We need a screw-on front cap for our dental cartridge syringe, the lever type for injecting beside the tooth. It holds the cartridge and carries the disposable needle. Dentists lose caps and wear them out, so we'll sell it with new syringes and as a spare, about 5,000 a year. I'd like it to cost us no more than €5 finished. Keep it within 14 mm across and 17 mm long, because it blocks the view of the back teeth.

The neighbours are fixed. The barrel ends in a 4.5 mm long spigot with an M10.5 x 0.5 outside thread, plain for the last 1 mm before a flat shoulder. The cartridge's crimped cap is 7.9 mm across, and its front face must sit 9.1 mm ahead of that shoulder to suit the plunger rod. Needles use the ISO 21533 inch thread (0.216 in, 40 per inch, 5.406 to 5.486 mm across), with a hub socket 5 mm deep. The needle is up to 0.65 mm thick, and its rear point is at least 9 mm long from the socket's bottom. The point must reach at least 2.4 mm past the cartridge's front face and, leaving aside the needle's own error, pierce within 0.3 mm of its centre.

The lever can push the cartridge forward with 400 N. I want 800 N without lasting damage. People fit and remove the cap with wet gloves and no tools. A needle can take 50 N mm to break loose, and the cap should need at least twice that, so it doesn't go in the bin with the needle. It gets brushed, rinsed, wiped with ethanol, and sterilised in steam at 134 °C or dry heat at 180 °C, over and over. Water mustn't sit in it.

---

**What fixes the length**

I start with the needle, because it has the least room. The shortest rear point is 9 mm long from the bottom of the hub's socket, and it must pass the nose and the wall behind it and still go 2.4 mm into the cartridge. So the distance from the nose's tip to the cartridge's face can't exceed 6.6 mm.

The socket is 5 mm deep. I make the nose 5.1 mm long, so this hub stops on the tip with 0.1 mm left at the shoulder. A shorter nose would gain only that 0.1 mm, because the hub would then land on the shoulder instead. That leaves 1.5 mm at most for the floor on which the cartridge bears. I choose 1.2 mm, and the reach is 9 - 5.1 - 1.2 = 2.7 mm.

The cartridge's face is 9.1 mm ahead of the barrel's shoulder. With the floor, the body is 10.3 mm high and the whole cap 15.4 mm.

**Can a 1.2 mm floor take 800 N?**

The cartridge pushes on the floor, the floor hands the thrust to the skirt, and the skirt passes it to the barrel thread. I take the load on a ring 6.2 mm across, 1 mm inside the wall of an 8.2 mm recess. The moment at the edge is 800 x 1 / (π x 8.2) = 31 N mm per mm, and the bending stress is 6 x 31 / 1.2² = 129 MPa. Annealed stainless steel yields at about 190 MPa. A 0.9 mm floor would see 230 MPa and fail, so there is little to give away in either direction.

This also settles the material. A strong plastic such as PEEK yields near 100 MPa. At the same margin it needs a 1.65 mm floor, and the reach drops to 2.25 mm, which is too short. Plated brass is strong enough, but its plating would wear on two threads that are used every day. Among stainless steels, 316 resists corrosion better, but 303 cuts much more freely. With two threads and a small bore in a €5 part, I take 303 and passivate it.

**One piece or two**

A separate nose screwed into the body could be replaced when its thread wears. But if it needs four turns of hold, the floor grows to about 2.5 mm and the reach falls to 1.4 mm. The joint would also be a crevice that holds water, and would add its own error to the needle's position. I make the cap in one piece, with no gasket. The cartridge's rubber diaphragm seals round the needle.

**Needle end**

The nose is 5.45 mm across, inside the standard's band, with a pitch of 0.635 mm and a 55 degree form. The thread is 0.41 mm deep, so its root is about 4.64 mm across. The tip is chamfered to 4.0 mm, below the root, so the hub starts without catching a torn first thread. Behind the thread is a neck 4.0 mm across and 1.7 mm long. The threading tool runs out there, and the hub's mouth can run down close to the shoulder without binding on incomplete threads. About three pitches remain at full diameter. The neck's root has a 0.2 mm radius.

The bore is 2.55 mm right through. A 0.65 mm needle would pass a far smaller hole, but this one takes a small brush and drains, and it still leaves 0.72 mm of wall in the neck. A 90 degree countersink, 3.4 mm across, leads the point in.

**Barrel end**

From the rim inward there is a plain pilot 10.6 mm across and 1.2 mm deep. It clears the plain 1 mm at the root of the barrel's spigot, and guides the spigot before the threads meet. The M10.5 x 0.5 thread occupies the next 3.8 mm, and I draw it plain at its major diameter. When the thread is cut, its 10.0 mm core slopes at 30 degrees to the axis at both ends, so there is no square step to hold water or stop a brush. A 1.0 mm run-out follows, again 10.6 mm across, and then a 45 degree cone narrows to the recess. The cone guides the cartridge's cap in if it arrives off centre. Inside corners have a 0.4 mm radius, except the floor's, which has 0.2 mm so that a crimp with a square edge can come close to the floor.

The rim is the stop. When it lands on the barrel's shoulder, the spigot's end still has more than 1 mm free before the cone. Tightening then preloads the thread. Its lead angle is only 0.9 degrees, so friction holds it and no lock is needed.

Between the floor and the thread, the skirt is thinnest at the run-out, where 0.8 mm is left under the grip's valleys. Its area is π/4 x (12.2² - 10.6²) = 28.7 mm², so 800 N gives 28 MPa. The thread has 2.76 mm of full form engaged. If half of a 10 mm cylinder of that length carries the shear, the stress is 18 MPa. The floor governs, not the skirt or thread.

**Grip for wet gloves**

I count on 300 N mm of finger torque. Across 12.7 mm that is 24 N at each of two fingers. On a smooth wet surface with friction of 0.2 they would have to pinch with nearly 120 N, so the grip needs teeth. Hexagon flats would also work, but within 14 mm over the corners they are 12.1 mm apart. They would use up the whole diameter allowed and add a milling operation.

A straight knurl is rolled in seconds. It has 41 teeth, 0.25 mm deep, with open valleys rounded to 0.45 mm that a brush can clean. The shoulder's 0.95 mm chamfer and the rim's 0.3 mm chamfer cut through the ends of the teeth, so no sharp ends are left.

**Making 5,000 a year**

Metal injection moulding would need a mould. At a guess of €15,000 that is €3 a piece over the first year, and both threads would still have to be cut. Turning from 14 mm bar needs no mould, just small tools such as a knurling wheel and a soft collet.

The front is made first. The blank is turned to 12.39 mm, which gives 41 pitches of a 0.95 mm wheel, and is knurled while the bar is still solid. Rolling raises the crests to 12.7 mm. Then come the chamfer, shoulder, neck, nose, bore and needle thread, and the piece is parted off. For the second set-up a soft collet holds the knurl, so nothing grips the needle thread, and the inside is bored and threaded from the rim. The 0.8 mm wall has to stand that grip. The cap is then deburred, washed and passivated. Passivation adds no thickness, so the threads need no allowance.

There are no bought parts. In use, the cap goes onto the barrel first, the cartridge is loaded from behind, and the needle is screwed on last.

**Check against the brief**

- Size: met, 12.7 mm across the crests and 15.4 mm long.
- Barrel fit: to be tested on a barrel. The nominal sizes match, and the rim lands before the spigot's end reaches the cone.
- Needle thread: met as drawn, 40 per inch and 5.45 mm across, against 5.406 to 5.486 mm. Turning must hold that diameter within 0.035 mm either way.
- Cartridge position: to be tested on real crimps. The floor is 9.1 mm from the rim, but flat only to 7.8 mm across, inside its corner radius. A centred 7.9 mm crimp needs an edge radius of 0.05 mm to lie on it; a square one would stop less than 0.01 mm short.
- Reach: to be tested on the same crimps. It is 2.7 mm with the cartridge on the floor. A square crimp pushed against the recess's wall could stop short by the floor's corner radius, which leaves 2.7 - 0.2 = 2.5 mm against the 2.4 mm asked. Nose and floor together may therefore come out at most 0.1 mm too long. A 0.4 mm radius in the floor's corner would leave only 2.3 mm. A socket deeper than the nose takes its excess off this.
- Central puncture: to be tested. The recess leaves the cartridge 0.15 mm each way. If the two set-ups agree within 0.1 mm total run-out, the offset is 0.20 mm against 0.3 mm. The hub's play on the nose thread comes on top, and must be measured against the 0.10 mm left. Turning the piece round is the risk here.
- 800 N: to be tested. The floor works out at 129 MPa, but I estimate a local peak near 170 MPa at the neck's root, close to yield. In the floor's corner, a 0.2 mm radius beside 1.2 mm of steel raises the bending stress about 1.6 times, to 1.6 x 129 = 206 MPa, so the surface there may yield. The thin floor and its tight corner cause this, and it stays open: annealed bar won't do, so the order must ask for cold-drawn 303 with a certified yield well above 206 MPa. The test must measure the floor's depth before and after the load, and look for cracks in the corner.
- Wet gloves, no tools: to be tested. The 300 N mm I count on depends on how well the teeth hold a wet glove.
- Cap stays on when the needle is removed: to be tested. I expect about 280 N mm to loosen it, against the 100 N mm asked, but only if the user has tightened it properly.
- Cleaning and sterilising: to be tested over repeated cycles. The cap is open at both ends and has no blind pocket, but drops may cling to the flat floor when the nose points down. Before release, either the floor must get a slope towards the bore, inside the ring that bears the cartridge, and be checked again for 800 N because the slope thins it, or the buyer must agree to caps being dried rim down. Bleach pits 303, so the instructions must forbid it.
- €5: not costed. It needs a turning shop's price for 5,000 a year, with both set-ups and passivation. The single piece, free-cutting steel, rolled grip and bar turning all serve it.

design.py (build123d, millimetres) builds the pieces and their assembly, and ends with product, the parts list, where each made piece names the folder of its shop programs. Its other words: bodies: what moves as one, the first standing still; order: each copy with the way it comes from, and how far; part_of: the larger machine; yearly: how many are made in a year; spec: the ratings, loads, sizes and flows of such a product.

FILE: design.py
from math import radians, sin, tan

from build123d import *

# Grip, with a straight rolled knurl: sharp crests, rounded valleys
GRIP_D = 12.7
BODY_H = 10.3
SHOULDER_D = 10.8
RIM_CHAMFER = 0.3  # under the teeth
TEETH = 41
TOOTH_DEPTH = 0.25
VALLEY_ANGLE = 105
VALLEY_R = 0.45

# Nose: ISO 21533 inch needle thread, 0.216 in x 40, Whitworth form, 5.406 to 5.486 across
NOSE_H = 5.1
NOSE_D = 5.45
NOSE_PITCH = 25.4 / 40
NOSE_ANGLE = 55
NOSE_DEPTH = 0.64 * NOSE_PITCH
NOSE_ROOT_W = NOSE_PITCH / 6  # Whitworth's rounded root and crest as flats
TIP_D = 4.0
NECK_D = 4.0
NECK_H = 1.7
NECK_R = 0.2
BORE_D = 2.55  # one size right through
MOUTH_D = 3.4

# Inside
BARREL_D, BARREL_PITCH = 10.5, 0.5  # barrel thread M10.5 x 0.5
CLEAR_D = 10.6  # plain pilot before the thread, and run-out behind it
PILOT_H, THREAD_H, RUN_OUT_H = 1.2, 3.8, 1.0  # from the rim inward
RAMP_ANGLE = 30  # both ends of the thread slope, so that they drain and a brush follows them
ENTRY_CHAMFER = 0.15
SEAT_D = 8.2  # seat for an ISO 11499 cartridge's crimped cap, about 7.9 across
FLOOR_H = 1.2  # ISO 7885's shortest rear point, 9 long, reaches 2.7 past the floor, through the diaphragm
CORNER_R = 0.4  # inside corners, except the floor's
FLOOR_CORNER_R = 0.2  # a square crimp against the seat's wall stops this far short of the floor
EDGE_BREAK = 0.2  # rear mouth of the bore

HEIGHT = BODY_H + NOSE_H
NECK_TOP = BODY_H + NECK_H
SHOULDER_CHAMFER = (GRIP_D - SHOULDER_D) / 2
TIP_CHAMFER = (NOSE_D - TIP_D) / 2
NECK_CHAMFER = (NOSE_D - NECK_D) / 2
MINOR_D = BARREL_D - BARREL_PITCH
RAMP_H = (CLEAR_D - MINOR_D) / 2 / tan(radians(RAMP_ANGLE))
THREAD_TOP = PILOT_H + THREAD_H
SOCKET_H = THREAD_TOP + RUN_OUT_H
SEAT_Z = SOCKET_H + (CLEAR_D - SEAT_D) / 2
FLOOR_Z = BODY_H - FLOOR_H


def thread_groove():
    """One right-hand turn of the needle thread's groove."""
    root, depth = NOSE_D / 2 - NOSE_DEPTH, NOSE_DEPTH + 0.05
    half = NOSE_ROOT_W / 2 + depth * tan(radians(NOSE_ANGLE / 2))
    with BuildPart() as groove:
        with BuildLine() as path:
            Helix(NOSE_PITCH, NOSE_PITCH, root)
        with BuildSketch(Plane.XZ):
            Polygon((root, -NOSE_ROOT_W / 2), (root + depth, -half), (root + depth, half), (root, NOSE_ROOT_W / 2), align=None)
        sweep(path=path.line, is_frenet=True)
    return groove.part


def knurl_valley():
    """The section of one valley of the knurl, on the x axis."""
    half = radians(VALLEY_ANGLE / 2)
    apex = GRIP_D / 2 - TOOTH_DEPTH + VALLEY_R - VALLEY_R / sin(half)
    width = (GRIP_D / 2 - apex) * tan(half)
    with BuildSketch() as valley:
        Polygon((apex, 0), (GRIP_D / 2, -width), (GRIP_D / 2, width), align=None)
        fillet(valley.vertices().sort_by(Axis.X)[0], VALLEY_R)
    return valley.sketch


def make_barrel_cap():
    groove, valley = thread_groove(), knurl_valley()
    with BuildPart() as cap:
        # Grip, shoulder, neck and nose
        with BuildSketch(Plane.XZ) as outside:
            Polygon((0, 0), (GRIP_D / 2 - RIM_CHAMFER, 0), (GRIP_D / 2, RIM_CHAMFER),
                    (GRIP_D / 2, BODY_H - SHOULDER_CHAMFER), (SHOULDER_D / 2, BODY_H),
                    (NECK_D / 2, BODY_H), (NECK_D / 2, NECK_TOP), (NOSE_D / 2, NECK_TOP + NECK_CHAMFER),
                    (NOSE_D / 2, HEIGHT - TIP_CHAMFER), (TIP_D / 2, HEIGHT), (0, HEIGHT), align=None)
            fillet(outside.vertices().sort_by_distance((NECK_D / 2, BODY_H))[0], NECK_R)
        revolve(axis=Axis.Z)

        # Pilot, core of the barrel thread, run-out, and the cone that leads the cartridge into its seat
        with BuildSketch(Plane.XZ) as inside:
            Polygon((0, 0), (CLEAR_D / 2 + ENTRY_CHAMFER, 0), (CLEAR_D / 2, ENTRY_CHAMFER), (CLEAR_D / 2, PILOT_H),
                    (MINOR_D / 2, PILOT_H + RAMP_H), (MINOR_D / 2, THREAD_TOP - RAMP_H), (CLEAR_D / 2, THREAD_TOP),
                    (CLEAR_D / 2, SOCKET_H), (SEAT_D / 2, SEAT_Z), (SEAT_D / 2, FLOOR_Z), (0, FLOOR_Z), align=None)
            corners = [(CLEAR_D / 2, PILOT_H), (CLEAR_D / 2, THREAD_TOP), (CLEAR_D / 2, SOCKET_H)]
            fillet([inside.vertices().sort_by_distance(corner)[0] for corner in corners], CORNER_R)
            fillet(inside.vertices().sort_by_distance((SEAT_D / 2, FLOOR_Z))[0], FLOOR_CORNER_R)
        revolve(axis=Axis.Z, mode=Mode.SUBTRACT)

        # Barrel thread, plain at its major diameter
        with Locations((0, 0, PILOT_H + THREAD_H / 2)):
            Cylinder(BARREL_D / 2, THREAD_H, mode=Mode.SUBTRACT)

        # Needle passage
        with Locations((0, 0, HEIGHT)):
            CounterSinkHole(BORE_D / 2, MOUTH_D / 2, counter_sink_angle=90)
        chamfer(cap.edges().filter_by_position(Axis.Z, FLOOR_Z, FLOOR_Z).sort_by(SortBy.LENGTH)[0], EDGE_BREAK)

        for turn in range(round((HEIGHT - NECK_TOP) / NOSE_PITCH) + 1):
            with Locations((0, 0, NECK_TOP + turn * NOSE_PITCH)):
                add(groove, mode=Mode.SUBTRACT)

        # Knurl
        with BuildSketch():
            with PolarLocations(0, TEETH):
                add(valley)
        extrude(amount=BODY_H, mode=Mode.SUBTRACT)
    return cap.part


if __name__ == "__main__":
    barrel_cap = make_barrel_cap()
    assembly = Compound(children=[
        Location((0, 0, 0), (0, 0, -2)) * barrel_cap,  # Barrel cap-1
    ])

CAP = "Barrel cap-1"
KNURL_AT = [GRIP_D / 2, 0, BODY_H / 2]
CAP_TURN = 6 * 360  # until the rim meets the barrel's shoulder
SEAT_TRAVEL = FLOOR_Z - SOCKET_H
NEEDLE_TURN = round((NOSE_H - TIP_CHAMFER) / NOSE_PITCH) * 360

product = {
    "name": "Dental syringe barrel cap",
    "yearly": 5000,
    "part_of": "dental cartridge syringe",
    "pieces": {"Barrel cap": {"folder": "barrel_cap", "material": "stainless steel 303", "finish": "stainless steel"}},
    "bodies": {"cap": [CAP]},
    "order": [{"put": [CAP]}],
    "spec": {
        "size": [GRIP_D, GRIP_D, HEIGHT],
        "grams": 5,
        "mates": [[CAP, "ISO 21533 inch needle thread"]],
        "wetted": [CAP],  # by stray drops, saliva and cleaning
        "meets": ["water", "ethanol", "autoclave"],
        "range_c": [5, 180],
        # Rinse water drains through the whole bore; the drug passes inside the needle, which stands in it
        "flows": [{"of": "water", "bar": 0, "in": [0, 0, 1], "out": [0, 0, HEIGHT - 1], "bore": BORE_D}],
        # Proof load, twice the cartridge's thrust; it bears all round the floor and leaves by the barrel thread
        "loads": [{"on": CAP, "newtons": 800, "way": [0, 0, 1], "at": [SEAT_D / 2 - 1, 0, FLOOR_Z]}],
        "acts": [
            {"act": "lift", "mate": "bench", "grip": CAP, "at": KNURL_AT, "from": 0, "to": 50,
             "by": ["weight"], "curve": [[0, 0.05], [50, 0.05]], "source": "worked"},
            {"act": "screw cap onto barrel", "mate": "syringe barrel", "grip": CAP, "at": KNURL_AT, "from": 0, "to": CAP_TURN,
             "by": ["thread friction", "rim on the barrel's shoulder"],
             "curve": [[0, 3], [CAP_TURN - 10, 5], [CAP_TURN, 300]], "source": "estimate"},
            # In the next three acts the cap is held still, and the hand grips and moves the mate
            {"act": "seat cartridge", "mate": "dental cartridge", "hold": CAP, "from": 0, "to": SEAT_TRAVEL,
             "by": ["cartridge's cap on the seat's floor"],
             "curve": [[0, 0.2], [SEAT_TRAVEL - 0.1, 0.2], [SEAT_TRAVEL, 2]], "source": "estimate"},
            {"act": "screw needle on", "mate": "dental needle", "hold": CAP, "from": 0, "to": NEEDLE_TURN,
             "by": ["thread friction", "point through the diaphragm", "hub on the shoulder"],
             "curve": [[0, 5], [NEEDLE_TURN - 45, 15], [NEEDLE_TURN, 75]], "source": "estimate"},
            {"act": "unscrew needle", "mate": "dental needle", "hold": CAP, "from": NEEDLE_TURN, "to": 0,
             "by": ["hub on the shoulder", "thread friction"],
             "curve": [[NEEDLE_TURN, 50], [NEEDLE_TURN - 45, 12], [0, 3]], "source": "estimate"},
            {"act": "unscrew cap from barrel", "mate": "syringe barrel", "grip": CAP, "at": KNURL_AT, "from": CAP_TURN, "to": 0,
             "by": ["rim on the barrel's shoulder", "thread friction"],
             "curve": [[CAP_TURN, 280], [CAP_TURN - 10, 5], [0, 3]], "source": "estimate"},
        ],
    },
}
